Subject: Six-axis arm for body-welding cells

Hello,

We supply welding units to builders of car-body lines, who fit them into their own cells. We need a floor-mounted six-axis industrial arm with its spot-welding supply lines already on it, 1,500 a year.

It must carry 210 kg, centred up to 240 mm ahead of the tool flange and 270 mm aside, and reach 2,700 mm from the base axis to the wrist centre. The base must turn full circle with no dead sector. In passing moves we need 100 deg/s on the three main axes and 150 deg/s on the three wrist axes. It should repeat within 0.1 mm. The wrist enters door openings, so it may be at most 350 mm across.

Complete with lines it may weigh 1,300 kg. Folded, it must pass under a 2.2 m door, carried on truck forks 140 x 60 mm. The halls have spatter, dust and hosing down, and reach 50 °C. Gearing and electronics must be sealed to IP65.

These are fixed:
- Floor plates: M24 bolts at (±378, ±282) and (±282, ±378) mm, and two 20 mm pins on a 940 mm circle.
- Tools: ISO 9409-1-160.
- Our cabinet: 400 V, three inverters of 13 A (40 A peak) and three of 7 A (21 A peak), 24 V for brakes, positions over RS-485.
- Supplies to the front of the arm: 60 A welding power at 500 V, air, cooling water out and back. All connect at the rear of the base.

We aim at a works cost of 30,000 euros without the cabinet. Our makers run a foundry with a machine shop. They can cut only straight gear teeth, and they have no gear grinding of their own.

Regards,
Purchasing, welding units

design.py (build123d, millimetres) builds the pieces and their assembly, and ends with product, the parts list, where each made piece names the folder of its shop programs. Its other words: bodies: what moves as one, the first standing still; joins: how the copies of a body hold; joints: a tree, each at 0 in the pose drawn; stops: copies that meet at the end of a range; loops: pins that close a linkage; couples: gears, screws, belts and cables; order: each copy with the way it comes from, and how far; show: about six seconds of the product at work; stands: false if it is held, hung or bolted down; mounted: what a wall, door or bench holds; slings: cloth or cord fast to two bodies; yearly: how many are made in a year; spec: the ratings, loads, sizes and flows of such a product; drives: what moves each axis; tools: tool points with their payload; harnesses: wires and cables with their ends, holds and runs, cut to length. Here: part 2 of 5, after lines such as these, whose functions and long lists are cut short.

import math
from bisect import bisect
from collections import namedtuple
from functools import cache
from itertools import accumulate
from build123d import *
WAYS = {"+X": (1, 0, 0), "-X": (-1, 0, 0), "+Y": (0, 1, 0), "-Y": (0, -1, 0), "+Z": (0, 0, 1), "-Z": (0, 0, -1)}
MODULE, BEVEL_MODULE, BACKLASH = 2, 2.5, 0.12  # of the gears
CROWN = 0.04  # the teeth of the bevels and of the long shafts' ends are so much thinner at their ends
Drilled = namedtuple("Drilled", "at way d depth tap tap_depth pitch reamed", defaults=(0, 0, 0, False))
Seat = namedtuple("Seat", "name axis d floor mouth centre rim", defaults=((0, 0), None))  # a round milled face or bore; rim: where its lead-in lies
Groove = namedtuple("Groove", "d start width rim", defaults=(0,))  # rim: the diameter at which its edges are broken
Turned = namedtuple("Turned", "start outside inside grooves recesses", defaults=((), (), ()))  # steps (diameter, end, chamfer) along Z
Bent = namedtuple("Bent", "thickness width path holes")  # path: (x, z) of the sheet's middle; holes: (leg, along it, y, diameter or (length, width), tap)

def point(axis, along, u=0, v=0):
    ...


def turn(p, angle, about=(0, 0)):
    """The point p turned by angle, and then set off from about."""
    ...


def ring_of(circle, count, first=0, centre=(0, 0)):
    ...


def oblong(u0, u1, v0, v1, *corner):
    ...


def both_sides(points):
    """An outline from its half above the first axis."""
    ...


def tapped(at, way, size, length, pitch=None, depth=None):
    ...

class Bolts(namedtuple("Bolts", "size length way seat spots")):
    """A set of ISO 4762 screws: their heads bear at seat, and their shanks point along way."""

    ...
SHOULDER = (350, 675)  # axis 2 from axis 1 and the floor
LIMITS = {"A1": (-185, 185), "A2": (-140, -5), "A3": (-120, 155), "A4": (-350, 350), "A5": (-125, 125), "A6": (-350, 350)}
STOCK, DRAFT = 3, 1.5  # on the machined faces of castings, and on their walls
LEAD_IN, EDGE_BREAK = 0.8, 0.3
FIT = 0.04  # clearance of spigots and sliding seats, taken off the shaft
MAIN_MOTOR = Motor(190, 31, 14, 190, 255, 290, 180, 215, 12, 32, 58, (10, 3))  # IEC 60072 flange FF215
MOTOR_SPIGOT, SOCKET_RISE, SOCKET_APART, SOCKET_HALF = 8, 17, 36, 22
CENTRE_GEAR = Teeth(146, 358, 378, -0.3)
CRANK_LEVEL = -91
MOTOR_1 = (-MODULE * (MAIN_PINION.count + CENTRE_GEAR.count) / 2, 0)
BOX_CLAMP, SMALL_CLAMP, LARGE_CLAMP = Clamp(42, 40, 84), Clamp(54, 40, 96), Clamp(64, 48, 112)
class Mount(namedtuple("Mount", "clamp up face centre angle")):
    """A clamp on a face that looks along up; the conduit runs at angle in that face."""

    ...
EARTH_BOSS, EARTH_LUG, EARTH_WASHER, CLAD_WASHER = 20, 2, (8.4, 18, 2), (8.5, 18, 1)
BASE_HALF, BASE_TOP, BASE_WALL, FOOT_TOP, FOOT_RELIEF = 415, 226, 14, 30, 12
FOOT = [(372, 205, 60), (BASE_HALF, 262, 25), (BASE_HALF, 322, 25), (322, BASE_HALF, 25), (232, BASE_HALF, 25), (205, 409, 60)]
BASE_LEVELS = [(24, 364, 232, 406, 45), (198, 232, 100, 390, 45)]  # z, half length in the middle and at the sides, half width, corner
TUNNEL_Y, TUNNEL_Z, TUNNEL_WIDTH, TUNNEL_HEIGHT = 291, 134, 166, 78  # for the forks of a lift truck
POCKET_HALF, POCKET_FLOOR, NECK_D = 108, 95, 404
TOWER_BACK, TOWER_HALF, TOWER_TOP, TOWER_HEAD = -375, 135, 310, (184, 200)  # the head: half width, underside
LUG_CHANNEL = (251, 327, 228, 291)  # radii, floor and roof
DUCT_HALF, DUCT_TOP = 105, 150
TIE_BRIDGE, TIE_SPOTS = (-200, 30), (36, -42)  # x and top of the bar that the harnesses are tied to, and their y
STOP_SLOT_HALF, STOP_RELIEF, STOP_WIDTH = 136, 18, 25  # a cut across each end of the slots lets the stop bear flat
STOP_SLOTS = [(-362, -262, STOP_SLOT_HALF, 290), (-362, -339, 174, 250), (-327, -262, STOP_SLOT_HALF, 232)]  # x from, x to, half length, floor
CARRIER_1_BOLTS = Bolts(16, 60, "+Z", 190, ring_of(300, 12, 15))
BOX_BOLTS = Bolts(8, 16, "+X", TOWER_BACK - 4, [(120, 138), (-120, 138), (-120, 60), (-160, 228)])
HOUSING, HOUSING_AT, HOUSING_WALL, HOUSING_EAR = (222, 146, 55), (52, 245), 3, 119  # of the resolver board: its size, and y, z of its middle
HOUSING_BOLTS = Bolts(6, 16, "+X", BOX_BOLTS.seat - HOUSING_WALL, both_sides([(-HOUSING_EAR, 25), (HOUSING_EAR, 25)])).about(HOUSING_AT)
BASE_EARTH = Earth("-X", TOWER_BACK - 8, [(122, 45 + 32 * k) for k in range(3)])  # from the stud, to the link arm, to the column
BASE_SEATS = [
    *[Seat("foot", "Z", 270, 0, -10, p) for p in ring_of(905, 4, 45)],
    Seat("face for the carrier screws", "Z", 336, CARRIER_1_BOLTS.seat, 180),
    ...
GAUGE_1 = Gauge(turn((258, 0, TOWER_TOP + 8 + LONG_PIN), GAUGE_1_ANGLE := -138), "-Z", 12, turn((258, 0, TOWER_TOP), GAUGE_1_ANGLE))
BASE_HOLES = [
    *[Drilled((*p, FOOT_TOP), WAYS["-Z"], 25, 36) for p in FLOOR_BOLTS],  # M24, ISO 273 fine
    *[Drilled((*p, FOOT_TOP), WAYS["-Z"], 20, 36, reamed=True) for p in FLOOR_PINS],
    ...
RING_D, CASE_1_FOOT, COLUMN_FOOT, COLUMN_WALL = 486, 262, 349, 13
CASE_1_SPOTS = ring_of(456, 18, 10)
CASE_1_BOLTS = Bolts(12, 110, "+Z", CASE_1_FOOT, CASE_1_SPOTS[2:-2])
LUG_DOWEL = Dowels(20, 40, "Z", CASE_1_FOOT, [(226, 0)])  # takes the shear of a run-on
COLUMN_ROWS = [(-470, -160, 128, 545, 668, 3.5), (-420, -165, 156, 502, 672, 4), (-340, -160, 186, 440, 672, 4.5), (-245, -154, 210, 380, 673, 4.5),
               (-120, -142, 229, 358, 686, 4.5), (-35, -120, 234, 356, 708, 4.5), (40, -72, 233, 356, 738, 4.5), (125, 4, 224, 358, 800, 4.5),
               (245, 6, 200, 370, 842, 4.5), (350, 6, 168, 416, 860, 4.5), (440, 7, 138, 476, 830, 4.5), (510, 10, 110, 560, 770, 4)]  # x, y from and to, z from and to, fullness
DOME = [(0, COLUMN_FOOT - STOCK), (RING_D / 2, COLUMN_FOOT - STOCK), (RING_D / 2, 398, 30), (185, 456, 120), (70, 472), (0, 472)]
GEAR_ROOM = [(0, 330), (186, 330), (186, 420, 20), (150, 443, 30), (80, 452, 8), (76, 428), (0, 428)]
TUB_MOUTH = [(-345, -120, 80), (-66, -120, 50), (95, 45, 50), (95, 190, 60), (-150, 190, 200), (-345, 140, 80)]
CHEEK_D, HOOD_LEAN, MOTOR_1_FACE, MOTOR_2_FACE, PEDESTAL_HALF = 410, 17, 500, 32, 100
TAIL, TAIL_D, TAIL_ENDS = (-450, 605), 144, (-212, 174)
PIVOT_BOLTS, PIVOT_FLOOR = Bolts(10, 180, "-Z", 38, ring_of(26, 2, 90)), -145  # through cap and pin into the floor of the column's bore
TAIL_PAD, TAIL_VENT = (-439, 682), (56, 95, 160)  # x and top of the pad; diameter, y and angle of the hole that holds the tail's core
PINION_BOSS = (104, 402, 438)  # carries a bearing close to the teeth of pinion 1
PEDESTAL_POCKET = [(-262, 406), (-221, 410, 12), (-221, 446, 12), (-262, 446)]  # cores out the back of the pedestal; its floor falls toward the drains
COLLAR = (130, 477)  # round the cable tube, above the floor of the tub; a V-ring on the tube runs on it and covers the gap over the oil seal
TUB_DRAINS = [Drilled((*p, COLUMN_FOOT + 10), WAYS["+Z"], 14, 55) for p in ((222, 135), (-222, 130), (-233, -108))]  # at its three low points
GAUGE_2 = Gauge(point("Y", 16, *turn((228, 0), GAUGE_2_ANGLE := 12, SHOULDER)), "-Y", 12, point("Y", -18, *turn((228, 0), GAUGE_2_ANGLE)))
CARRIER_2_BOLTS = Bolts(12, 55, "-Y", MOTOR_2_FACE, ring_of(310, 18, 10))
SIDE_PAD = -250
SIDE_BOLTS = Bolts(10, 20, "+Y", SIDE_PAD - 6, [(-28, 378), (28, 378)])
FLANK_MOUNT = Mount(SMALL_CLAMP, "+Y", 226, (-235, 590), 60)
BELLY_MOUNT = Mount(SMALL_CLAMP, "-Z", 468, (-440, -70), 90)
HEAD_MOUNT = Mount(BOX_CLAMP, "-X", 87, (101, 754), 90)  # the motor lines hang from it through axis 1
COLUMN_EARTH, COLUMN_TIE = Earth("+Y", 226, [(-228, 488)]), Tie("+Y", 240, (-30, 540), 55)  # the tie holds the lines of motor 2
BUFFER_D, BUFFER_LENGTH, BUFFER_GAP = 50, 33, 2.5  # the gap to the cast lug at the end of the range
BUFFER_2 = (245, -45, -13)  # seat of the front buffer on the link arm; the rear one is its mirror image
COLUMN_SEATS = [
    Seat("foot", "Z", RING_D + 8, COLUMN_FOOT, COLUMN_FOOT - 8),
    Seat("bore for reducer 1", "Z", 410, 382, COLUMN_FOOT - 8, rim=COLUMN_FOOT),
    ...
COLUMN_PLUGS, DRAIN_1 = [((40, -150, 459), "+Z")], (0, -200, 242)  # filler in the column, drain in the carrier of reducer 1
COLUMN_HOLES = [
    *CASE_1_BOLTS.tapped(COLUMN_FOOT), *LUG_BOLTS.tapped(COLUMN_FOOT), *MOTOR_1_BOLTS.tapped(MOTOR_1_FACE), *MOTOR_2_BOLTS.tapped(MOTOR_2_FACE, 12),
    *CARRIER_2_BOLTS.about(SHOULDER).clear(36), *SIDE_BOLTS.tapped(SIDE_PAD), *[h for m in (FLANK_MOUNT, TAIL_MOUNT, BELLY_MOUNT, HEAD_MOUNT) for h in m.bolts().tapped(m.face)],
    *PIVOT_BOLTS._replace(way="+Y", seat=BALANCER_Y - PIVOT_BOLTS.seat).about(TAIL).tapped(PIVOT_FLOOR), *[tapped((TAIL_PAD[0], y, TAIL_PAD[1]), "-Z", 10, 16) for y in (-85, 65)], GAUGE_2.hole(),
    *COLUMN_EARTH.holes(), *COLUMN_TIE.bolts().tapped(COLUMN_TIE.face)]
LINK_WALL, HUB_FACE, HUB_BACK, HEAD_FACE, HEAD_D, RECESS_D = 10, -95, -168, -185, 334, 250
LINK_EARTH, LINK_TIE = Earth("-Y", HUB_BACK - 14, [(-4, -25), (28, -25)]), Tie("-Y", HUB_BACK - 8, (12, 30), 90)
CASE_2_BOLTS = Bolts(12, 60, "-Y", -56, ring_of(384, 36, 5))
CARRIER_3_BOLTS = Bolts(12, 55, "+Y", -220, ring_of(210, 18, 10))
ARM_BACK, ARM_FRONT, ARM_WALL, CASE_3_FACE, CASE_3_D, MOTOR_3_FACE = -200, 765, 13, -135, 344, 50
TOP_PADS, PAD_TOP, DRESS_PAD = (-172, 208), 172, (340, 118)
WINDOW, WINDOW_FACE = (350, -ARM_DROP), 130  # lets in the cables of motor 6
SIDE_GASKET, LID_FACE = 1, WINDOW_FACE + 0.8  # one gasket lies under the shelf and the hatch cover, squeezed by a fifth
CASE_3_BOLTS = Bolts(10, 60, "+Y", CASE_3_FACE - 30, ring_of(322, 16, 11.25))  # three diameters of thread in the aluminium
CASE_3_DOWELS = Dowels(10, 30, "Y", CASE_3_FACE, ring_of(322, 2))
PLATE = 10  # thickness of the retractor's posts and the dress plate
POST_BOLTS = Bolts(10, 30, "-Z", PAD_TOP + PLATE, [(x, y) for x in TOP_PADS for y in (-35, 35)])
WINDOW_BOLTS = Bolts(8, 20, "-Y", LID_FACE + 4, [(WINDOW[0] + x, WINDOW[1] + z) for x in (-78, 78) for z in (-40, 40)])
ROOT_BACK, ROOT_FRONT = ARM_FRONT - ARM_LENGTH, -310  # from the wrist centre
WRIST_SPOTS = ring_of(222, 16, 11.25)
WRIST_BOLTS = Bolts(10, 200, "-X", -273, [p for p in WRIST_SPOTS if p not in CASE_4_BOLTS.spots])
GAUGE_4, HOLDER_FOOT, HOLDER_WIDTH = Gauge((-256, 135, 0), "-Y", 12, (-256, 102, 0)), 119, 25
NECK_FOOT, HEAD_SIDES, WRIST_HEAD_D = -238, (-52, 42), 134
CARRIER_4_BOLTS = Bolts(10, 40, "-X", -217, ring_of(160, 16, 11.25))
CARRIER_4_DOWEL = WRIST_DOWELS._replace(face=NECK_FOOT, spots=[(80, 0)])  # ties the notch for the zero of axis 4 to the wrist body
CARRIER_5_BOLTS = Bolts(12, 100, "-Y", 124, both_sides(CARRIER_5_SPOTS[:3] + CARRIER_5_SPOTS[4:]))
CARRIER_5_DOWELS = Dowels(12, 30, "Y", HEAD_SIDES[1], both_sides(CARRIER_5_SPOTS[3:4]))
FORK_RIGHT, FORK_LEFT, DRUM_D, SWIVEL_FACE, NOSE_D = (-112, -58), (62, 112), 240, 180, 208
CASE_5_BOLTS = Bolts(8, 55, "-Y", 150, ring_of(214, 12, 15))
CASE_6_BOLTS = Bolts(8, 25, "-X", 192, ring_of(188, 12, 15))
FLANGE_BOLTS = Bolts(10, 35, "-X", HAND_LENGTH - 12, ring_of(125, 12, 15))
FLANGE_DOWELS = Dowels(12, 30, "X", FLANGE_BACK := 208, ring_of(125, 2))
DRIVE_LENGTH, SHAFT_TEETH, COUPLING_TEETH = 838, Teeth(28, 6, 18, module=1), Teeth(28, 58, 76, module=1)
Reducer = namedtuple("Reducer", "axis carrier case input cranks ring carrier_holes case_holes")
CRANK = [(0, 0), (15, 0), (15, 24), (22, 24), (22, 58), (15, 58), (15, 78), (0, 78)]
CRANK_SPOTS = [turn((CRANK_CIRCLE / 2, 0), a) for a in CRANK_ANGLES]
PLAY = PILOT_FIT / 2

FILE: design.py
REDUCERS = {
    "A1": Reducer("Z", [(55, 223), (65, 223), (65, 218), (100 - PLAY, 218), (100 - PLAY, BASE_TOP), (200, BASE_TOP), (200, 258), (190, 258), (190, 285), (197, 285), (197, 325), (190, 325), (190, 346), (55, 346)],
                  [(180, CASE_1_FOOT), (RING_D / 2, CASE_1_FOOT, 3), (RING_D / 2, COLUMN_FOOT, 1.5), (205 - PLAY, COLUMN_FOOT), (205 - PLAY, 380, 2), (149, 380), (149, 353), (180, 353)],
                  [(60, 318), (82, 318), (82, 338), (74, 338), (74, CENTRE_GEAR.start), (60, CENTRE_GEAR.start)], [(0, 0)], (410, 362),
                  [*CARRIER_1_BOLTS.tapped(BASE_TOP), tapped(DRAIN_1, "+Y", 16, 14, 1.5)], CASE_1_BOLTS._replace(spots=CASE_1_SPOTS).clear(90) + LUG_DOWEL.holes("+")),
    "A2": Reducer("Y", [(27, 6), (90 - PLAY, 6, 1), (90 - PLAY, 0), (172, 0), (172, -40), (150, -40), (150, -55), (158, -55), (158, -75), (150, -75), (150, -86), (27, -86)],
                  [(141, -6), (CHEEK_D / 2, -6, 2), (CHEEK_D / 2, HUB_FACE, 1.5), (175 - PLAY, HUB_FACE), (175 - PLAY, -125, 2), (141, -125)],
                  [(r, CRANK_LEVEL + z) for r, z in CRANK], CRANK_SPOTS, (350, -108), CARRIER_2_BOLTS.tapped(0), CASE_2_BOLTS.clear(42)),
    "A3": Reducer("Y", [(20, -96), (128, -96), (128, -125), (135, -125), (135, -155), (128, -155), (128, HEAD_FACE), (60 - PLAY, HEAD_FACE), (60 - PLAY, -191, 1), (0, -191), (0, -110), (20, -110)],
                  [(120, -180), (150, -180, 2), (150, -165), (CASE_3_D / 2, -165, 1), (CASE_3_D / 2, CASE_3_FACE, 1), (148 - PLAY, CASE_3_FACE), (148 - PLAY, -110), (144.5, -110), (144.5, -70), (140.9, -70), (140.9, -93), (120, -93)],
                  [(r, CRANK_LEVEL - z) for r, z in CRANK], CRANK_SPOTS, (296, -124), CARRIER_3_BOLTS.tapped(HEAD_FACE), CASE_3_BOLTS.clear(32) + CASE_3_DOWELS.holes("-")),
    "A4": Reducer("X", [(33, -232.15), (40 - PLAY, -232.15), (40 - PLAY, NECK_FOOT), (102, NECK_FOOT, 1), (102, -271), (88, -271), (88, -280), (93, -280), (93, -292), (88, -292), (88, -304), (26, -304), (26, -241), (33, -241)],
                  [(25.2, -317), (100 - PLAY, -317, 0.8), (100 - PLAY, ROOT_FRONT), (120, ROOT_FRONT, 1), (120, -273, 0.8), (80, -273), (80, -303), (25.2, -303)],
                  [(19, -246), (25, -246), (25, -270), (31, -270), (31, -296), (25, -296), (25, -317.2), (28, -317.2), (28, -318), (25, -318), (25, -339), (19, -339)], [(0, 0)], None,  # sealed with flange sealant
                  [*CARRIER_4_BOLTS.tapped(NECK_FOOT), *CARRIER_4_DOWEL.holes("-"), GAUGE_4.mark()], WRIST_BOLTS._replace(spots=WRIST_SPOTS).clear(38)),
    "A5": Reducer("Y", [(37, 36), (42 - PLAY, 36, 1), (42 - PLAY, HEAD_SIDES[1]), (85, HEAD_SIDES[1], 4), (85, 64), (75, 64), (75, 85), (80, 85), (80, 115), (75, 115), (75, 137), (10, 137), (10, 70), (27, 70), (27, 40), (37, 40)],
                  [(70, 66), (95 - PLAY, 66, 1.5), (95 - PLAY, FORK_LEFT[1]), (118, FORK_LEFT[1], 1.5), (118, 138, 1.5), (85 - PLAY, 138), (85 - PLAY, 145, 1), (15.2, 145), (15.2, 136), (70, 136)],
                  [(0, 30), (17.505, 30), (17.505, 68), (23, 68), (23, 80), (26, 80), (26, 110), (15, 110), (15, 145), (0, 145)], [(0, 0)], (190, 100), CARRIER_5_BOLTS.clear(87) + CARRIER_5_DOWELS.holes("+"), CASE_5_BOLTS.clear(40)),
    "A6": Reducer("X", [(12, 166), (73, 166), (73, 184), (78, 184), (78, 196), (73, 196), (73, 208), (30 - PLAY, 208), (30 - PLAY, 214, 1), (12, 214)],
                  [(15.2, 160), (80 - PLAY, 160, 1), (80 - PLAY, SWIVEL_FACE), (NOSE_D / 2, SWIVEL_FACE, 1), (NOSE_D / 2, 192, 1), (86, 192), (86, 205, 1), (70, 205), (70, 167), (15.2, 167)],
                  [(7.51, 146), (15, 146), (15, 172), (21, 172), (21, 196), (15, 196), (15, 222), (6, 222), (6, 202.1), (7.51, 202.1)], [(0, 0)], (160, 172), FLANGE_BOLTS.tapped(FLANGE_BACK) + FLANGE_DOWELS.holes("-"), CASE_6_BOLTS.clear(13))}
SPIGOT_RINGS = {"A2": (180, 3), "A4": (80, -235.2), "A6": (60, 211)}  # O-rings on the carriers: diameter and position
FACE_RING_5, CAP_RING = 126, (170, 141.5)  # outside the screws in the face of carrier 5, and on the spigot for its cap

# ---------------------------------------------------------------- counterbalancer: Z runs from its rear pivot to the rod eye
# The oil stands on the rod side, on 20 cm2, and the 220 stroke pushes 0.445 l of it into 1.82 l of nitrogen. Charged to 150 bar at 20 C with the link upright, it rests at 206 bar
# at full reach, and there takes 8100 of the 11900 N m on axis 2. As a real gas that keeps its heat, a fast move brings it to 253 bar at 20 C, 276 at 40 C and 293 at 55 C;
# accumulators and rupture discs are for 350. Piston and rod run on guide strips and in step seals (grooves to ISO 7425); O-rings seal only what stands still,
# and each fitting comes with its own sealing ring. Past the end of axis 2's range the piston has 33 left, 9 degrees, which is more than the buffer is long.
BALANCER_BAR, ROD_D = 295, 32
BARREL = Turned(52, [(70, 360)], [(60, 331, 1.2), (63, 360, 1)])  # the oil ports open into the wider mouth, so that the seal does not touch them on its way in
# Bore and mouth are honed, and the face for the gland is ground and tapped, after the manifold and the rear eye are welded on
MANIFOLD_ENDS, MANIFOLD_D, MANIFOLD_REACH, MANIFOLD_WIDTH, OIL_LEVEL, ACCUMULATOR_OFFSET = (310, 360), 110, 138, 48, 335, 103
GLAND_GROOVE, BACK_UP = Groove(58.2, 350, 5.6), 1.4  # a back-up ring of that width shuts the gap on the air side of the O-ring
GLAND = Turned(346, [(63 - FIT, 360, 1), (106, 374), (60, 400, 1)], [(ROD_D + 0.5, 400)], [GLAND_GROOVE],
               [Groove(35, 350, 10), Groove(43, 364, 4.2), Groove(43, 376, 4.2), Groove(40, 393, 4.2)])  # guide strip, two seals, wiper
GLAND_BOLTS = Bolts(8, 30, "-Z", 374, ring_of(89, 6, 30))
ROD_EYE_D, ROD_EYE_WIDTH, ROD_EYE_REACH, ROD_THREAD = 96, 50, 95, (24, 2)
PISTON_BACK, PISTON_STEP, PISTON_FACE = -549, -523, -511  # from the rod eye
STEM_GROOVE = Groove(21.2, PISTON_STEP + 4, 4.15)  # seals the piston's thread
PISTON_ROD = Turned(PISTON_BACK, [(24, PISTON_STEP, 1.5), (26 - FIT, PISTON_FACE, 0.5), (ROD_D, -ROD_EYE_REACH, 1), (24, -63, 1.5)],
                    grooves=[Groove(21, PISTON_STEP - 4.15, 4.15), STEM_GROOVE, Groove(21, -ROD_EYE_REACH, 4.15)])
PISTON = Turned(PISTON_BACK, [(59.5, PISTON_FACE, 1)], [(24, PISTON_STEP - 0.5, 0), (26, PISTON_FACE, 0.8)], [Groove(49, -538, 4.2), Groove(57, -527, 10)])  # seal, guide strip
PISTON_LOCK, EYE_LOCK = -543.5, -78  # set screws on the rod's two threads
CUFFS, BELLOWS_FOLDS = ((60, 385), (ROD_D, -ROD_EYE_REACH - 17)), 12  # bore and start of the bellows' cuffs, on the gland and on the rod
CUFF_WALL, CUFF_WIDTH, BAND = 2.5, 14, (0.7, 9)
PISTON_HOLES = [tapped((30, 0, PISTON_LOCK), "-X", 6, 22)]
REAR_EYE = Turned(-40, [(144, 40, 3)], [(72, -20), (80, 27), (94, 40)], recesses=[Groove(83.5, 20, 2.65)])
PIVOT_PIN = Turned(-112, [(60.08, -50, 1), (68, -42), (58, -20), (50, 19.9)])
PIVOT_CAP = Turned(20, [(58, 30), (90, 38, 1)])
PIVOT_HOLES = PIVOT_BOLTS._replace(seat=PIVOT_PIN.outside[-1][1]).clear(68) + PIVOT_BOLTS._replace(seat=PIVOT_PIN.start, way="+Z").clear(68)
ROD_PIN = Turned(0, [(40 - FIT / 2, 147.8, 1)])
ROD_PIN_HOLES = [tapped((0, 0, 0), "+Z", 12, 20)]  # for a puller
BARREL_HOLES = [Drilled((s * 35, 0, OIL_LEVEL + 1), (-s, 0, 0), 8, 8) for s in (1, -1)]
PORT_OFFSET, PORT_END, PORT_SIDE = 80, MANIFOLD_REACH - 1.5, 1.5 - MANIFOLD_WIDTH / 2
MANIFOLD_SEATS = [
    Seat("bore for the barrel", "Z", 70.1, MANIFOLD_ENDS[0] - 1, MANIFOLD_ENDS[1] + 1, rim=MANIFOLD_ENDS[1] - 4),
    Seat("recess for the front weld", "Z", 76.5, MANIFOLD_ENDS[1] - 4, MANIFOLD_ENDS[1] + 1),
    *[Seat("spot face", "X", 24, s * PORT_END, s * (PORT_END + 4), (0, OIL_LEVEL)) for s in (1, -1)],
    *[Seat("spot face", "Y", 24, PORT_SIDE, PORT_SIDE - 4, (s * PORT_OFFSET, OIL_LEVEL)) for s in (1, -1)]]
MANIFOLD_PORTS = [hole for s in (1, -1) for hole in (
    tapped((s * PORT_END, 0, OIL_LEVEL), (-s, 0, 0), 12, 15, 1.5, 103), tapped((s * ACCUMULATOR_OFFSET, 0, MANIFOLD_ENDS[0]), "+Z", 18, 15, 1.5, 22),
    tapped((s * PORT_OFFSET, PORT_SIDE, OIL_LEVEL), "+Y", 14, 15, 1.5, 20))]
ROD_EYE_SEATS = [Seat("bearing seat", "Z", 67.96, -19, ROD_EYE_WIDTH / 2 + 1, rim=ROD_EYE_WIDTH / 2), Seat("shoulder", "Z", 61, -ROD_EYE_WIDTH / 2 - 1, -18)]
ROD_EYE_HOLES = [tapped((0, -ROD_EYE_REACH, 0), "+Y", ROD_THREAD[0], 36, ROD_THREAD[1]), tapped((0, EYE_LOCK, ROD_EYE_WIDTH / 2), "-Z", 6, 17)]
BREATHER = (42, 48, 0)  # vents the room behind the piston
REAR_EYE_SEATS = [Seat("socket for the barrel", "Y", 70.2, BARREL.start, 76), Seat("spot face", "X", 18, BREATHER[0], 62, BREATHER[1:])]
REAR_EYE_HOLES = [tapped(BREATHER, "-X", 6, 10, depth=22), Drilled((24, BARREL.start, 0), WAYS["-Y"], 4, 4)]
EYE_SPACER = Turned(0, [(49, 8.5)], [(40.2, 8.5)])  # leaves 1.5 a side for a wave spring, so that the rod finds its own line

# ---------------------------------------------------------------- sheet metal
BOX_BACK, BOX_HALF, BOX_FLOOR, BOX_LIP, BOX_TOP = -620, 184, 12, 327, 334
BOX_LIPS, GASKET = (TOWER_BACK - 26, BOX_BACK + 26), (24, 2 * BOX_HALF - 8, 4)
HOOD_SPACER = (4.3, 7, 3)  # takes the clamp of a screw, and leaves the gasket squeezed by a quarter
PLATE_BOLTS = Bolts(6, 16, "+X", BOX_BACK, [(y, BOX_FLOOR + 28) for y in (-170, 30, 170)])
HOOD_BOLTS = Bolts(4, 10, "-Z", BOX_TOP, [(x, y) for x in BOX_LIPS for y in (-140, 0, 140)])
MOTOR_SOCKET, DATA_SOCKET, EARTH_STUD, WELD_SOCKET = (75, 135), (120, 270), (140, 110), (-85, 255)  # y, z on the media plate
COUPLERS, SPARE_PORTS = [(-22 - 38 * k, 80) for k in range(4)], [(75, 240), (-55, 160)]  # the last coupler is spare too
PANEL, PANEL_HALF, PANEL_FACE = (-79, 180), (95, 128), BOX_BACK - 4  # the dress pack's own panel, over a window in the media plate
PANEL_BOLTS = Bolts(4, 10, "+X", PANEL_FACE, [(y, z) for y in (-86, 86) for z in (-115, 0, 115)]).about(PANEL)
SOCKET_BOLTS = Bolts(4, 10, "+X", BOX_BACK - 5, both_sides([(-16, 65), (16, 65)])).about(MOTOR_SOCKET)  # size 24 B housing
WELD_BOLTS = Bolts(4, 10, "+X", PANEL_FACE - 5, ring_of(80, 4, 45, WELD_SOCKET))
GUARD_X, GUARD_HALF, GUARD_TOP, COUPLER_THREAD = -560, 78, 112, 26  # a tunnel over the hose joints, with drains in the floor under it
GUARD_BOLTS = Bolts(4, 8, "-Z", BOX_FLOOR + 6, both_sides([(-25, GUARD_HALF + 13), (25, GUARD_HALF + 13)])).about((GUARD_X, PANEL[0]))
# The resolver board lies in a sealed housing on the front wall of the box, and each cable's screen ends all round in its gland. Z is out of that wall
BOARD_SIZE, BOARD_AT, LID_LEVEL = (190, 100, 1.6), (0, 17, 14), HOUSING[2] - 4
BOARD_HOLES = [*both_sides([(-89, 44), (89, 44)]), (0, 44)]
BOARD_BOLTS = Bolts(4, 8, "-Z", BOARD_AT[2] + BOARD_SIZE[2], BOARD_HOLES).about(BOARD_AT)
LID_BOLTS = Bolts(4, 12, "-Z", HOUSING[2], both_sides([(-104, 66), (104, 66)]))
BOARD_SOCKETS, GLAND_LEVEL = [24 * k for k in (-2, -1, 0, 1, 2, 3, -3)], BOARD_BOLTS.seat + 3.7  # x of J1 to J7, and of the gland in line with each
SOCKET_PEGS = (2.35, -45.4)  # Micro-Fit 3.0, right-angled
BOX_MOUNTS = [Mount(BOX_CLAMP, "+Z", BOX_FLOOR + 4, (-420, 60), 0), Mount(LARGE_CLAMP, "+Z", BOX_FLOOR + 4, (-420, -67), 0)]
SIDE_SHELF = 414
SIDE_MOUNTS = [Mount(SMALL_CLAMP, "+Z", SIDE_SHELF, (24, -350), 0), Mount(LARGE_CLAMP, "+Z", SIDE_SHELF, (-24, -432), 0)]
DRESS_PLATE = [(292, 40, 15), (236, -76, 15), (266, -122, 15), (402, -54, 40), (528, 32, 15), (498, 76, 15)]
RETRACTOR_FLOOR, RETRACTOR_AXIS, RETRACTOR_ENDS, RETRACTOR_INLET = 340, 395, (-470, 330), (-120, 245)
RETRACTOR_SEAM, RETRACTOR_CAPS = (443, 445), [(-380, 115), (-305, 240)]  # under its lid; the two screw caps under its bow
POST_Y, TIE_LEVEL = 84, 240  # the uprights of the retractor's posts, and the cable ties on them
RETRACTOR_BOLTS = Bolts(8, 25, "+Z", RETRACTOR_FLOOR - PLATE, [(x, y) for x in TOP_PADS for y in (130, 160)])
SHELF_TOP, MEDIA_BLOCK, BLOCK_HEIGHT, CABLE_SLOT = -120, (350, 252), 50, (44, 44)
# The plugs of motor 6 go through the slot in the shelf; a split plate then shuts it, and grips each cable in a rubber insert
ENTRY_SIZE, ENTRY_HOLES = (72, 12), {"XM6": (-11, 10), "XP6": (11, 5.4)}  # side and thickness; place and diameter
ENTRY_BOLTS = Bolts(4, 20, "-Z", ENTRY_SIZE[1], both_sides([(-29, 29), (29, 29)]))
BLOCK_BOLTS = Bolts(8, 20, "+Z", SHELF_TOP - 4, ring_of(130, 2, 0, MEDIA_BLOCK))
BLOCK_THREADS = BLOCK_BOLTS._replace(seat=-4, spots=ring_of(130, 2)).tapped(0)
GUN_WAY = [(67, -45, 1643), (227, -122, 1508), (362, -192, 1375), (467, -255, 1265), (507, -300, 1158), (477, -275, 1053)]  # of the hanging conduit, in the column's frame
LINES = [26 * (k - 1.5) for k in range(4)]  # welding cable, air, water back, water on


def clamp_spots(mounts):
    return [spot for mount in mounts for spot in mount.bolts().spots]


BOX_TRAY = Bent(4, 2 * BOX_HALF - 1, [(TOWER_BACK - 40, BOX_LIP), (TOWER_BACK - 2, BOX_LIP), (TOWER_BACK - 2, BOX_FLOOR + 2), (BOX_BACK + 6, BOX_FLOOR + 2), (BOX_BACK + 6, BOX_FLOOR + 42)], [
    *[(0, 14, y, HOOD_BOLTS.size, True) for _, y in HOOD_BOLTS.spots[:3]], *[(1, BOX_LIP - z, y, 9) for y, z in BOX_BOLTS.spots], *[(1, BOX_LIP - z, y, 6.6) for y, z in HOUSING_BOLTS.spots],
    *[(1, BOX_LIP - z, y, EARTH_BOSS + 6) for y, z in BASE_EARTH.spots], *[(2, TOWER_BACK - 2 - x, y, 4, True) for x, y in GUARD_BOLTS.spots], *[(2, TOWER_BACK - 2 - GUARD_X, y, (30, 10)) for y, _ in COUPLERS],
    (1, BOX_LIP - 90, 0, (120, 2 * DUCT_HALF - 6)), *[(2, TOWER_BACK - 2 - x, y, 8, True) for x, y in clamp_spots(BOX_MOUNTS)], *[(3, z - BOX_FLOOR - 2, y, 6.6) for y, z in PLATE_BOLTS.spots]])
MEDIA_PLATE = Bent(4, 2 * BOX_HALF - 1, [(BOX_BACK + 2, BOX_FLOOR), (BOX_BACK + 2, BOX_LIP), (BOX_BACK + 40, BOX_LIP)], [
    *[(0, z - BOX_FLOOR, y, size) for (y, z), size in [(MOTOR_SOCKET, (112, 36)), (DATA_SOCKET, 20.5), (SPARE_PORTS[0], 20.5), (EARTH_STUD, 8.5), (PANEL, (236, 152)), *[(p, 6.6) for p in PLATE_BOLTS.spots]]],
    *[(0, z - BOX_FLOOR, y, 4, True) for y, z in SOCKET_BOLTS.spots + PANEL_BOLTS.spots], *[(1, 24, y, HOOD_BOLTS.size, True) for _, y in HOOD_BOLTS.spots[3:]]])
SPLASH_GUARD = Bent(2, 84, [(side * y, z) for side in (-1, 1) for y, z in [(GUARD_HALF, GUARD_TOP), (GUARD_HALF, BOX_FLOOR + 5), (GUARD_HALF + 21, BOX_FLOOR + 5)][::side]],
                    [(leg, along, x - GUARD_X, 4.5) for leg, along in ((0, 8), (4, 13)) for x, _ in GUARD_BOLTS.spots[:2]])
HOOD_MIDDLE = (BOX_BACK + TOWER_BACK) / 2
BOX_HOOD = Bent(2, TOWER_BACK - BOX_BACK - 1, [(-BOX_HALF - 1, BOX_FLOOR), (-BOX_HALF - 1, BOX_TOP - 1), (BOX_HALF + 1, BOX_TOP - 1), (BOX_HALF + 1, BOX_FLOOR)],
                [(1, BOX_HALF + 1 + y, x - HOOD_MIDDLE, 5) for x, y in HOOD_BOLTS.spots])
SIDE_BRACKET = Bent(6, 100, [(3 - SIDE_PAD, 360), (3 - SIDE_PAD, SIDE_SHELF - 3), (508, SIDE_SHELF - 3)],
                    [*[(0, z - 360, x, 11) for x, z in SIDE_BOLTS.spots], *[(1, SIDE_PAD - 3 - y, x, 8, True) for x, y in clamp_spots(SIDE_MOUNTS)]])
RETRACTOR_POST = Bent(PLATE, 46, [(-55, PAD_TOP + PLATE / 2), (POST_Y, PAD_TOP + PLATE / 2), (POST_Y, RETRACTOR_FLOOR - PLATE / 2), (174, RETRACTOR_FLOOR - PLATE / 2)],
                      [*[(0, 55 + y, 0, 11) for _, y in POST_BOLTS.spots[:2]], *[(2, y - POST_Y, 0, 9) for _, y in RETRACTOR_BOLTS.spots[:2]],
                       *[(1, TIE_LEVEL - PAD_TOP - PLATE / 2 + z, 0, 10) for z in (-10, 10)]])
# A stay on each main motor holds its lines 90 behind the plugs
PLUG_SIDES, STAY_LEVEL, STAY_FOOT = ("+Y", "+Y", "-Y", "+Z", "+Z", "-Z"), 14 + SOCKET_APART / 2 - MAIN_MOTOR.brake, MAIN_MOTOR.side / 2  # the way that each motor's sockets open
STAY_BOLTS = {side: Bolts(5, 12, way, WAYS[side][1] * (STAY_FOOT + 4), [(x, STAY_LEVEL) for x in (22, 50)]) for side, way in (("+Y", "-Y"), ("-Y", "+Y"))}
STAY_THREADS = [hole for side, bolts in STAY_BOLTS.items() for hole in bolts.tapped(WAYS[side][1] * STAY_FOOT)]
STAY_LEG, STAY_TIE = 88, 176  # from the motor's axis: out to the long leg, and along it to the tie
CABLE_STAY = Bent(4, 44, [(12, STAY_FOOT + 2), (STAY_LEG, STAY_FOOT + 2), (STAY_LEG, STAY_TIE + 12)],
                  [*[(0, x - 12, 0, 5.5) for x, _ in STAY_BOLTS["+Y"].spots], *[(1, STAY_TIE - STAY_FOOT - 2, y, 9) for y in (-10, 10)]])
MEDIA_SHELF = Bent(4, 184, [(LID_FACE + 2, WINDOW[1] + 54), (LID_FACE + 2, SHELF_TOP - 2), (292, SHELF_TOP - 2)], [
    *[(0, WINDOW[1] + 54 - z, x - WINDOW[0], 9) for x, z in WINDOW_BOLTS.spots], (0, 54, 0, CABLE_SLOT), *[(0, 54 + v, u, ENTRY_BOLTS.size, True) for u, v in ENTRY_BOLTS.spots],
    *[(1, y - LID_FACE - 2, x - WINDOW[0], 9) for x, y in BLOCK_BOLTS.spots]])


# ================================================================ sketches and bodies
def facing(way, at=(0, 0, 0), spin=0):
    """A place whose Z points along way."""
    return Location(Plane(at, (0, 1, 0) if way[1] == "X" else (1, 0, 0), WAYS[way])) * Rot(0, 0, spin)


def outline(points, axis="Z", level=0):
    """A sketch across axis; a point's third number is its corner radius."""
    corners = [Vector(point(axis, level, *p[:2])) for p in points]
    face = Face(Wire.make_polygon(corners))
    for corner, p in zip(corners, points):
        if len(p) > 2:
            face = face.fillet_2d(p[2], [face.vertices().sort_by_distance(corner)[0]])
    return face


def slab(axis, points, start, end, edge=0):
    """An outline extruded along axis, with its two rims rounded by edge."""
    solid = Solid.extrude(outline(points, axis, start), point(axis, end - start))
    rims = [e for e in solid.edges() if abs((e @ 0 - e @ 1).dot(Vector(point(axis, 1)))) < 1e-6]
    return solid.fillet(edge, rims) if edge else solid


def drafted(face, ahead, behind):
    """A body on a face that lies in a mould's parting, tapering toward both sides."""
    way, rim = face.normal_at() * sum(face.normal_at()), face.outer_wire()
    narrower = lambda reach: Pos(way * reach) * rim.offset_2d(-abs(reach) * math.tan(math.radians(DRAFT)), kind=Kind.INTERSECTION)
    return Solid.make_loft([narrower(reach) if reach else rim for reach in sorted({-behind, 0, ahead})], ruled=True)


def half_section(points):
    """A sketch of (radius, z), to revolve about Z."""
    return outline(points, "Y")


def spun(axis, points, centre=(0, 0), play=0):
    """A body of revolution about axis, from (radius, position along it); with play, the room that it turns in."""
    face = half_section(points)
    if play:
        face = Face(face.outer_wire().offset_2d(play, kind=Kind.INTERSECTION)).split(Plane.YZ)
    return facing("+" + axis, point(axis, 0, *centre)) * Solid.revolve(face, 360, Axis.Z)


def rod(axis, d, start, end, centre=(0, 0)):
    return facing("+" + axis, point(axis, min(start, end), *centre)) * Solid.make_cylinder(d / 2, abs(end - start))


def hoop(axis, bore, d, start, end, centre=(0, 0)):
    return spun(axis, oblong(bore / 2, d / 2, start, end), centre)


def cut(*solids):
    add(list(solids), mode=Mode.SUBTRACT)


def blend(solid, radius):
    """Adds a body to the piece in hand, with a fillet where they meet."""
    add(solid)
    fillet(edges(Select.NEW), radius)


def drill(holes):
    """Cuts drilled and tapped holes, with the drill's point, from the piece in hand."""
    tools = []
    for h in holes:
        thread = [(h.tap / 2, -0.5), (h.tap / 2, h.tap_depth), (h.d / 2, h.tap_depth)] if h.tap else [(h.d / 2, -0.5)]
        tools.append(Plane(h.at, z_dir=h.way) * spun("Z", [(0, -0.5), *thread, (h.d / 2, h.depth), (0, h.depth + 0.3 * h.d)]))
    cut(*tools)


def machine(seats):
    """Cuts round faces and bores, with their lead-in chamfers, from the piece in hand."""
    tools = []
    for s in seats:
        r, out = s.d / 2, math.copysign(LEAD_IN, s.mouth - s.floor)
        mouth = [(r, s.mouth)] if s.rim is None else [(r, s.rim - out), (r + LEAD_IN, s.rim), (r + LEAD_IN, s.mouth)]
        tools.append(spun(s.axis, [(0, s.floor), (r, s.floor), *mouth, (0, s.mouth)], s.centre))
    cut(*tools)


def oil_holes(plugs, depth=27):
    """M16 x 1.5 for DIN 906 plugs."""
    return [tapped(tuple(Vector(at) + Vector(WAYS[out]) * 4), tuple(-Vector(WAYS[out])), 16, 23, 1.5, depth) for at, out in plugs]


def small_oil_holes(plugs):
    """M10 x 1 for DIN 906 plugs."""
    return [tapped(tuple(Vector(at) + Vector(out) * 4), tuple(-Vector(out)), 10, 15, 1, depth) for at, out, depth in plugs]


def section(x, y0, y1, z0, z1, fullness):
    """A closed curve across X: fullness 2 is an ellipse, 6 nearly a rectangle."""
    halves = []
    for side in (1, -1):
        power = lambda v: math.copysign(abs(round(v, 9)) ** (2 / fullness), v)
        fine = [Vector(x, (y0 + y1 + (y1 - y0) * power(math.cos(t))) / 2, (z0 + z1 + side * (z1 - z0) * power(math.sin(t))) / 2) for t in (k * math.pi / 400 for k in range(401))]
        run = [0, *accumulate((b - a).length for a, b in zip(fine, fine[1:]))]
        spots = [(bisect(run, s := run[-1] * k / 14) - 1, s) for k in range(1, 14)]
        points = [fine[0], *(fine[i] + (fine[i + 1] - fine[i]) * ((s - run[i]) / (run[i + 1] - run[i])) for i, s in spots), fine[-1]]
        ways = [Vector(0, -0.03, way * side) * (run[-1] / 14) for way in (1, -1)]  # draft at the parting
        halves.append(Edge.make_spline(points, ways, parameters=list(range(15)), scale=False))
    return Wire(halves)


def sculpted(rows, wall=0, plane=Plane.XY, count=26):
    """A smooth loft along X through rows (x, y0, y1, z0, z1, fullness), by evenly spaced sections; with wall, the room inside it."""
    steps = [math.hypot(b[0] - a[0], max(abs(v - u) for u, v in zip(a[1:5], b[1:5]))) for a, b in zip(rows, rows[1:])]
    rates = [[(v - u) / h for u, v in zip(a, b)] for a, b, h in zip(rows, rows[1:], steps)]
    slopes = [rates[0], *([2 * p * q / (p + q) if p * q > 0 else 0 for p, q in zip(a, b)] for a, b in zip(rates, rates[1:])), rates[-1]]
    starts, sections = [0, *accumulate(steps)], []
    for i in range(count):
        s = i * starts[-1] / (count - 1)
        k = min(bisect(starts, s), len(steps)) - 1
        t, h = (s - starts[k]) / steps[k], steps[k]
        row = [(1 + 2 * t) * (1 - t) ** 2 * a + t * (1 - t) ** 2 * h * p + t * t * (3 - 2 * t) * b + t * t * (t - 1) * h * q for a, b, p, q in zip(rows[k], rows[k + 1], slopes[k], slopes[k + 1])]
        lean = [p + (q - p) * t for p, q in zip(slopes[k], slopes[k + 1])]
        for j in range(1, 5):
            row[j] += wall * math.hypot(1, lean[j] / lean[0]) * (1 if j % 2 else -1)
        sections.append(plane * section(*row))
    return Solid.make_loft(sections)


def stepped(start, steps, outward=1):
    """(radius, z) along a row of steps, with a chamfer on each edge that stands out; outward is -1 in a bore."""
    points = []
    for k, (d, end, *given) in enumerate(steps):
        for z, way, j in ((steps[k - 1][1] if k else start, 1, k - 1), (end, -1, k + 1)):
            rise = outward * (d - steps[j][0]) / 2 if 0 <= j < len(steps) else d
            edge = min(given[0] if given else 0.5, rise) if d and rise > 0.1 else 0
            points += [(d / 2 - outward * edge, z), (d / 2, z + way * edge)][::way]
    return [p for k, p in enumerate(points) if not k or math.dist(p, points[k - 1]) > 1e-6]


def contours(piece):
    """The outside and the inside of a turned piece, each from its start to its end."""
    end = piece.outside[-1][1]
    inside = [*piece.inside, *([] if piece.inside and piece.inside[-1][1] == end else [(0, end)])]
    return stepped(piece.start, piece.outside), stepped(piece.start, inside, -1)


def lathe_section(piece, lines=None):
    """The half section of a turned piece, with its grooves."""
    outside, inside = lines or contours(piece)
    face = half_section(outside + [p for p in inside[::-1] if p not in outside])
    for g in piece.grooves:
        face -= half_section(oblong(g.d / 2, 500, g.start, g.start + g.width))
        if g.rim:
            r, end = g.rim / 2, g.start + g.width
            face -= half_section([(r - EDGE_BREAK, g.start), (r, g.start - EDGE_BREAK), (r, end + EDGE_BREAK), (r - EDGE_BREAK, end)])
    for g in piece.recesses:
        face -= half_section(oblong(0, g.d / 2, g.start, g.start + g.width))
    return face


def tooth_points(teeth, backlash=BACKLASH, addendum=1.05):
    """The outline of involute spur teeth of 20 degrees, the first on +X."""
    m = teeth.module
    pitch, pressure = m * teeth.count / 2, math.radians(20)
    root, tip = pitch + m * (teeth.shift - 1.25), pitch + m * (teeth.shift + addendum)
    involute = lambda angle: math.tan(angle) - angle
    thickness = m * (math.pi / 2 + 2 * teeth.shift * math.tan(pressure)) - backlash
    half = lambda r: math.degrees(thickness / 2 / pitch + involute(pressure) - involute(math.acos(min(pitch * math.cos(pressure) / r, 1))))
    radii = [root + 0.3 * m + (tip - root - 0.3 * m) * k / 4 for k in range(5)]
    flank = [(root, half(radii[0]) + math.degrees(0.26 * m / root)), *[(r, half(r)) for r in radii]]
    tooth = [(r, -a) for r, a in flank] + flank[::-1]
    return [turn((r, 0), a + 360 * k / teeth.count) for k in range(teeth.count) for r, a in tooth]


def gear_sketch(teeth):
    return outline(tooth_points(teeth), "Z", teeth.start)


def coupling_teeth():
    """The toothed bore of a gear coupling; it leaves 0.06 of play at the flanks."""
    return tooth_points(COUPLING_TEETH, BACKLASH - 0.06, 1.2)


def tooth_gaps(teeth):
    """A sketch of what the hob takes from a blank."""
    return Face(Wire.make_circle(teeth.module * (teeth.count / 2 + 3), Plane.XY.offset(teeth.start)), [gear_sketch(teeth).outer_wire()])


def bevel_angles(bevel):
    """Cone distance of a mitre gear, and the angles of its root and tip cones."""
    cone = BEVEL_MODULE * bevel.count / math.sqrt(2)
    return cone, math.pi / 4 - math.atan(1.25 * BEVEL_MODULE / cone), math.pi / 4 + math.atan(BEVEL_MODULE / cone)


def bevel_contours(bevel, hub):
    """The blank of a mitre gear with its hub or shaft; the apex is the origin, and the front is dished."""
    cone, root, tip = bevel_angles(bevel)
    toe, heel = (cone - bevel.face) * math.sqrt(2), cone * math.sqrt(2)
    on_cone = lambda reach, angle: (reach - reach / (1 + math.tan(angle)), reach / (1 + math.tan(angle)))
    outside, inside = contours(hub)
    front = on_cone(toe, root - 0.02)
    return [on_cone(toe, tip), on_cone(heel, tip), (heel - bevel.back, bevel.back), (outside[1][0], bevel.back), *outside[2:]], [on_cone(toe, tip), front, (inside[-2][0], front[1]), *inside[len(inside) // 2:]]


def bevel_gap(bevel, backlash=BACKLASH):
    """The gap between two teeth at the heel, as spherical involutes about +X."""
    cone, root, tip = bevel_angles(bevel)
    base = math.asin(math.sin(math.pi / 4) * math.cos(math.radians(20)))
    roll = lambda a: math.acos(math.cos(a) / math.cos(base)) / math.sin(base) - math.acos(math.tan(base) / math.tan(a)) if a > base else 0
    flank = []
    for a in (root + (tip + 0.01 - root) * k / 6 for k in range(7)):
        half = (math.pi / 2 + backlash / BEVEL_MODULE) / bevel.count - roll(math.pi / 4) + roll(a)
        ray = Vector(math.sin(a) * math.cos(half), math.sin(a) * math.sin(half), math.cos(a))
        flank.append(ray * (cone * math.sqrt(2) / (ray.X + ray.Z)))
    return [Vector(p.X, -p.Y, p.Z) for p in flank[::-1]] + flank


def bevel_gaps(bevel):
    """The gaps widen toward toe and heel, so that the teeth bear in their middle."""
    share = bevel.face / bevel_angles(bevel)[0]
    gap = Solid.make_loft([Wire.make_polygon([p * (1 + (k - 0.5) * share) for p in bevel_gap(bevel, BACKLASH + 4 * CROWN * k * k)]) for k in (-1, 0, 1)])
    return [Rot(0, 0, 360 * (k + 0.5) / bevel.count) * gap for k in range(bevel.count)]


def keyway(k):
    """A pocket for a DIN 6885 A key, on +X of a shaft along Z."""
    return slab("X", oblong(-k.width / 2, k.width / 2, k.start, k.start + k.length, k.width / 2 - 0.01), k.floor, k.floor + 10)


def hub_keyway(width, reach, start, end):
    return slab("Z", oblong(0, reach, -width / 2, width / 2), start, end)


def bent_section(sheet):
    """The edge of a bent sheet, in XZ; the inner radius is one and a half thicknesses."""
    t, path = sheet.thickness, [Vector(p) for p in sheet.path]
    ways = [(b - a).normalized() for a, b in zip(path, path[1:])]
    sides = []
    for side in (1, -1):
        sides.append([])
        for p, a, b in zip(path, [ways[0], *ways], [*ways, ways[-1]]):
            q = p + Vector(-a.Y - b.Y, a.X + b.X) * (side * t / 2 / (1 + a.dot(b)))
            bend = side * a.cross(b).Z
            sides[-1].append((q.X, q.Y, t * (1.5 if bend > 0 else 2.5)) if abs(bend) > 0.01 else (q.X, q.Y))
    return outline(sides[0] + sides[1][::-1], "Y", -sheet.width / 2)


def sheet_places(sheet):
    """For each hole of a bent sheet, a plane in the sheet's middle."""
    path = [Vector(x, 0, z) for x, z in sheet.path]
    ways = [(b - a).normalized() for a, b in zip(path, path[1:])]
    return [Plane(path[leg] + ways[leg] * along + Vector(0, y, 0), ways[leg], ways[leg].cross(Vector(0, 1, 0))) for leg, along, y, *_ in sheet.holes]


def sheet_holes(sheet):
    t = sheet.thickness
    shape = lambda size: slab("Z", oblong(-size[0] / 2, size[0] / 2, -size[1] / 2, size[1] / 2, 4), -t, t) if isinstance(size, tuple) else rod("Z", size, -t, t)
    return [plane * shape(hole[3]) for plane, hole in zip(sheet_places(sheet), sheet.holes)]


# ================================================================ castings: a skin, the rooms that cores leave in it, and what is machined
def base_plan(z, middle, side, half, corner):
    """The base across Z: straight sides, bowed front and back."""
    ends = [Edge.make_three_point_arc((s * side, -half, z), (s * middle, 0, z), (s * side, half, z)) for s in (1, -1)]
    face = Face(Wire([*ends, *[Edge.make_line((-side, s * half, z), (side, s * half, z)) for s in (1, -1)]]))
    return face.fillet_2d(corner, face.vertices())

def fork_tunnels(wall=0):
    w, h = TUNNEL_WIDTH / 2 + wall, TUNNEL_HEIGHT / 2 + wall
    return [slab("X", oblong(y - w, y + w, TUNNEL_Z - h, TUNNEL_Z + h, 14 + wall), -360, 360) for y in (-TUNNEL_Y, TUNNEL_Y)]


def base_neck(wall=0):
    return spun("Z", [(0, POCKET_FLOOR - 20), (NECK_D / 2 + 1 - wall, POCKET_FLOOR - 20), (NECK_D / 2 + 1 - wall, BASE_LEVELS[1][0]), (NECK_D / 2 - wall, BASE_TOP + STOCK), (0, BASE_TOP + STOCK)])


def front_pocket(wall=0):
    return slab("X", [(y, z, *r) for z, y, *r in both_sides([(POCKET_FLOOR - wall, POCKET_HALF + wall, 16 + wall), (BASE_TOP, POCKET_HALF + 4 + wall)])], 100, 400) - base_neck(wall)


@cache
def base_skin():
    plan = [turn(p, 90 * k) for k in (0, 2) for p in [(x, -y, r) for x, y, r in FOOT[::-1]] + FOOT]
    with BuildPart() as part:
        loft([base_plan(*level) for level in BASE_LEVELS], ruled=True)
        fillet(part.edges().group_by(Axis.Z)[-1], 14)
        cut(front_pocket())
        blend(slab("Z", plan, FOOT_RELIEF, FOOT_TOP, 4), 3)
        add((slab("Z", plan, -STOCK, FOOT_RELIEF + 6) - slab("Z", oblong(-500, 500, -232, 232), -9, 40) - slab("Z", oblong(-225, 225, -500, 500), -9, 40)).solids())
        add(base_neck())
        (half, underside), (inner, outer, floor, roof) = TOWER_HEAD, LUG_CHANNEL
        tower = slab("Z", oblong(TOWER_BACK, -190, -TOWER_HALF, TOWER_HALF, 2), FOOT_RELIEF, underside) + slab("Z", oblong(TOWER_BACK, -178, -half, half, 5), underside, TOWER_TOP + STOCK)
        add(tower - spun("Z", [(0, 197), (inner, 197), (inner, floor), (outer, floor), (outer, roof), (inner, roof), (inner, 330), (0, 330)]))  # the stop lug runs in the channel
        add(BASE_EARTH.bosses(TOWER_BACK + 5))
    return part.part


@cache
def base_rooms():
    low, high = [(z, middle - 1.25 * BASE_WALL, side - 1.1 * BASE_WALL, half - BASE_WALL, 32) for z, middle, side, half, _ in BASE_LEVELS]
    with BuildPart() as room:
        loft([base_plan(-20, *low[1:]), base_plan(*low), base_plan(*high)], ruled=True)
        cut(hoop("Z", 350, 1000, high[0] - BASE_WALL, 300), rod("Z", 360, CARRIER_1_BOLTS.seat - STOCK, 300))
        cut(*fork_tunnels(BASE_WALL), front_pocket(BASE_WALL))
        cut(*[slab("Z", oblong(-400, 400, y - 6, y + 6), FOOT_RELIEF, 110) for y in (-215, 215)])  # ribs
        add(slab("X", oblong(-DUCT_HALF, DUCT_HALF, -20, DUCT_TOP, 16), TOWER_BACK - 40, -150))
        cut(slab("Y", oblong(TIE_BRIDGE[0] - 10, TIE_BRIDGE[0] + 10, FOOT_RELIEF + 4, TIE_BRIDGE[1], 5), -215, 215))
        add(slab("Z", oblong(TOWER_BACK + 18, -268, -DUCT_HALF + 2, DUCT_HALF - 2, 14), 100, 212))
    return [room.solids().sort_by(SortBy.VOLUME)[-1], *fork_tunnels(), rod("Z", 104, 150, BASE_TOP + 40)]


def stop_slots():
    return [slab("Z", oblong(x0, x1, -half, half, 10), floor, TOWER_TOP + 10) for x0, x1, half, floor in STOP_SLOTS]


def stop_reliefs():
    """The middle line of each cut across the slots."""
    return [[(x, side * (STOP_SLOT_HALF - STOP_RELIEF / 2)) for x in (STOP_SLOTS[1][1], STOP_SLOTS[0][1])] for side in (1, -1)]


def make_base():
    with BuildPart() as part:
        add(base_skin())
        cut(*base_rooms())
        machine(BASE_SEATS + BASE_EARTH.seats())
        cut(*stop_slots())
        with BuildSketch(Plane.XY.offset(STOP_SLOTS[-1][-1])):
            for a, b in stop_reliefs():
                SlotCenterPoint((Vector(a) + Vector(b)) / 2, b, STOP_RELIEF)
        extrude(amount=TOWER_TOP, mode=Mode.SUBTRACT)
        drill(BASE_HOLES)
    return part.part


def stop_block(centre, inner, outer, faces):
    """The outline of a block between two buffer faces, each given by its angle and its distance from a radius."""
    (a, da), (b, db) = faces
    return [turn(p, angle, centre) for p, angle in (((inner, da), a), ((outer, da), a), ((outer, db), b), ((inner, db), b))]


def motor_pedestal(start=380):
    return slab("Z", [turn(p, 0, MOTOR_1) for p in oblong(-PEDESTAL_HALF, PEDESTAL_HALF, -PEDESTAL_HALF, PEDESTAL_HALF, 28)], start, MOTOR_1_FACE + STOCK)


@cache
def column_skin():
    reach = BUFFER_LENGTH - BUFFER_2[2] + BUFFER_GAP
    stop = stop_block(SHOULDER, 212, 285, [(90 - LIMITS["A2"][0], reach), (-90 - LIMITS["A2"][1], -reach)])
    with BuildPart() as hood:
        add(spun("Y", [(0, 2), (CHEEK_D / 2, 2, 5), (CHEEK_D / 2, 300), (0, 300)], SHOULDER))
        split(bisect_by=Plane((SHOULDER[0], 176, 0), z_dir=turn((0, -1, 0), -HOOD_LEAN)))
        fillet(hood.edges().filter_by(GeomType.ELLIPSE), 10)
    r, (right, left) = TAIL_D / 2, TAIL_ENDS
    with BuildPart() as part:
        add(sculpted(COLUMN_ROWS))
        blend(spun("Z", DOME), 12)
        cut(spun("Y", [(0, 3), (281, 3, 12), (281, -90, 12), (0, -90)], SHOULDER))  # the buffers swing here
        blend(hood.part, 12)
        add(rod("Y", 350, -STOCK, 10, SHOULDER))
        add(slab("Y", stop, -76, 60, 4))
        blend(spun("Y", [(0, right - STOCK), (r - 18, right - STOCK), (r, right + 30, 20), (r, left, 4), (0, left)], TAIL), 12)
        add(slab("Z", oblong(TAIL_PAD[0] - 39, TAIL_PAD[0] + 39, -110, 100, 14), 640, TAIL_PAD[1], 4))
        blend(slab("Y", oblong(-50, 50, 360, 420, 10), SIDE_PAD, -190), 8)
        blend(slab("Y", FLANK_MOUNT.pad(), 180, FLANK_MOUNT.face), 8)
        blend(slab("Z", BELLY_MOUNT.pad(), BELLY_MOUNT.face, 580), 5)
        add([*COLUMN_EARTH.bosses(190), slab("Y", COLUMN_TIE.pad(), 200, COLUMN_TIE.face)])
        add(slab("Z", [turn(p, GAUGE_1_ANGLE) for p in both_sides([(215, 24), (270, 11, 9)])], GAUGE_1.seat[2] - GAUGE_1.wall, GAUGE_1.seat[2]))
        add(slab("Y", [turn(p, GAUGE_2_ANGLE, SHOULDER) for p in both_sides([(195, 26), (241, 11, 9)])], GAUGE_2.seat[1] - GAUGE_2.wall, GAUGE_2.seat[1]))
    return part.part


@cache
def column_rooms():
    with BuildPart() as tub:
        add(sculpted(COLUMN_ROWS[1:11], COLUMN_WALL, count=22))
        cut(rod("X", 2000, SHOULDER[0] + 40, 500))
        add(slab("Z", TUB_MOUTH, 620, 900))
        cut(spun("Z", [(0, 300), (260, 300), (260, 385), *[(r, z + 1, *rest) for r, z, *rest in DOME[3:]]]))
        cut(motor_pedestal(), rod("Z", COLLAR[0], 460, COLLAR[1] + STOCK))
        add(slab("Y", PEDESTAL_POCKET, -PEDESTAL_HALF - 1, PEDESTAL_HALF + 1))
        y, z = HEAD_MOUNT.centre
        cut(slab("X", oblong(y - 110, y + 120, z - 22, z + 60), HEAD_MOUNT.face, HEAD_MOUNT.face + 22))
        cut(spun("Y", [(0, 15), (293, 15, 24), (293, -120), (0, -120)], SHOULDER))
        cut(rod("Y", CHEEK_D - 6, -100, 300, SHOULDER), rod("Y", TAIL_D - 6, -300, 300, TAIL))
    hood = spun("Y", [(0, MOTOR_2_FACE + STOCK), (180, MOTOR_2_FACE + STOCK, 8), (188, 290), (0, 290)], SHOULDER)
    boss, low, high = PINION_BOSS
    pinion = spun("Z", [(0, low - 5), (38, low - 5), (38, high), (44, high), (44, 462), (84, 462, 8), (84, 520), (0, 520)], MOTOR_1)
    tail = slab("Y", [(TAIL[0] - 52, TAIL[1] - 48, 40), (-360, TAIL[1] - 48), (-360, TAIL[1] + 48), (TAIL[0] - 52, TAIL[1] + 48, 40)], PIVOT_FLOOR + 40, 140, 10)
    d, y, angle = TAIL_VENT
    vent = Pos(TAIL[0], y, TAIL[1]) * Rot(0, -angle, 0) * rod("X", d, 30, TAIL_D / 2 + 10)
    return [tub.part, hood, spun("Z", GEAR_ROOM) - rod("Z", boss, low, 470, MOTOR_1), pinion, rod("Z", 116, 400, 560), tail, vent]


def make_column():
    with BuildPart() as part:
        add(column_skin())
        for room in column_rooms():
            cut(room)
        cut(motor_pedestal(MOTOR_1_FACE))
        machine(COLUMN_SEATS)
        drill([*COLUMN_HOLES, *TUB_DRAINS, GAUGE_1.hole(), *oil_holes(COLUMN_PLUGS, 40)])
    return part.part


def link_hub():
    return spun("Y", [(0, HUB_FACE + STOCK), (CHEEK_D / 2, HUB_FACE + STOCK), (CHEEK_D / 2, HUB_BACK, 14), (0, HUB_BACK)])


def link_bosses():
    return [*LINK_EARTH.bosses(HUB_BACK + 2), slab("Y", LINK_TIE.pad(), LINK_TIE.face, HUB_BACK + 2)]
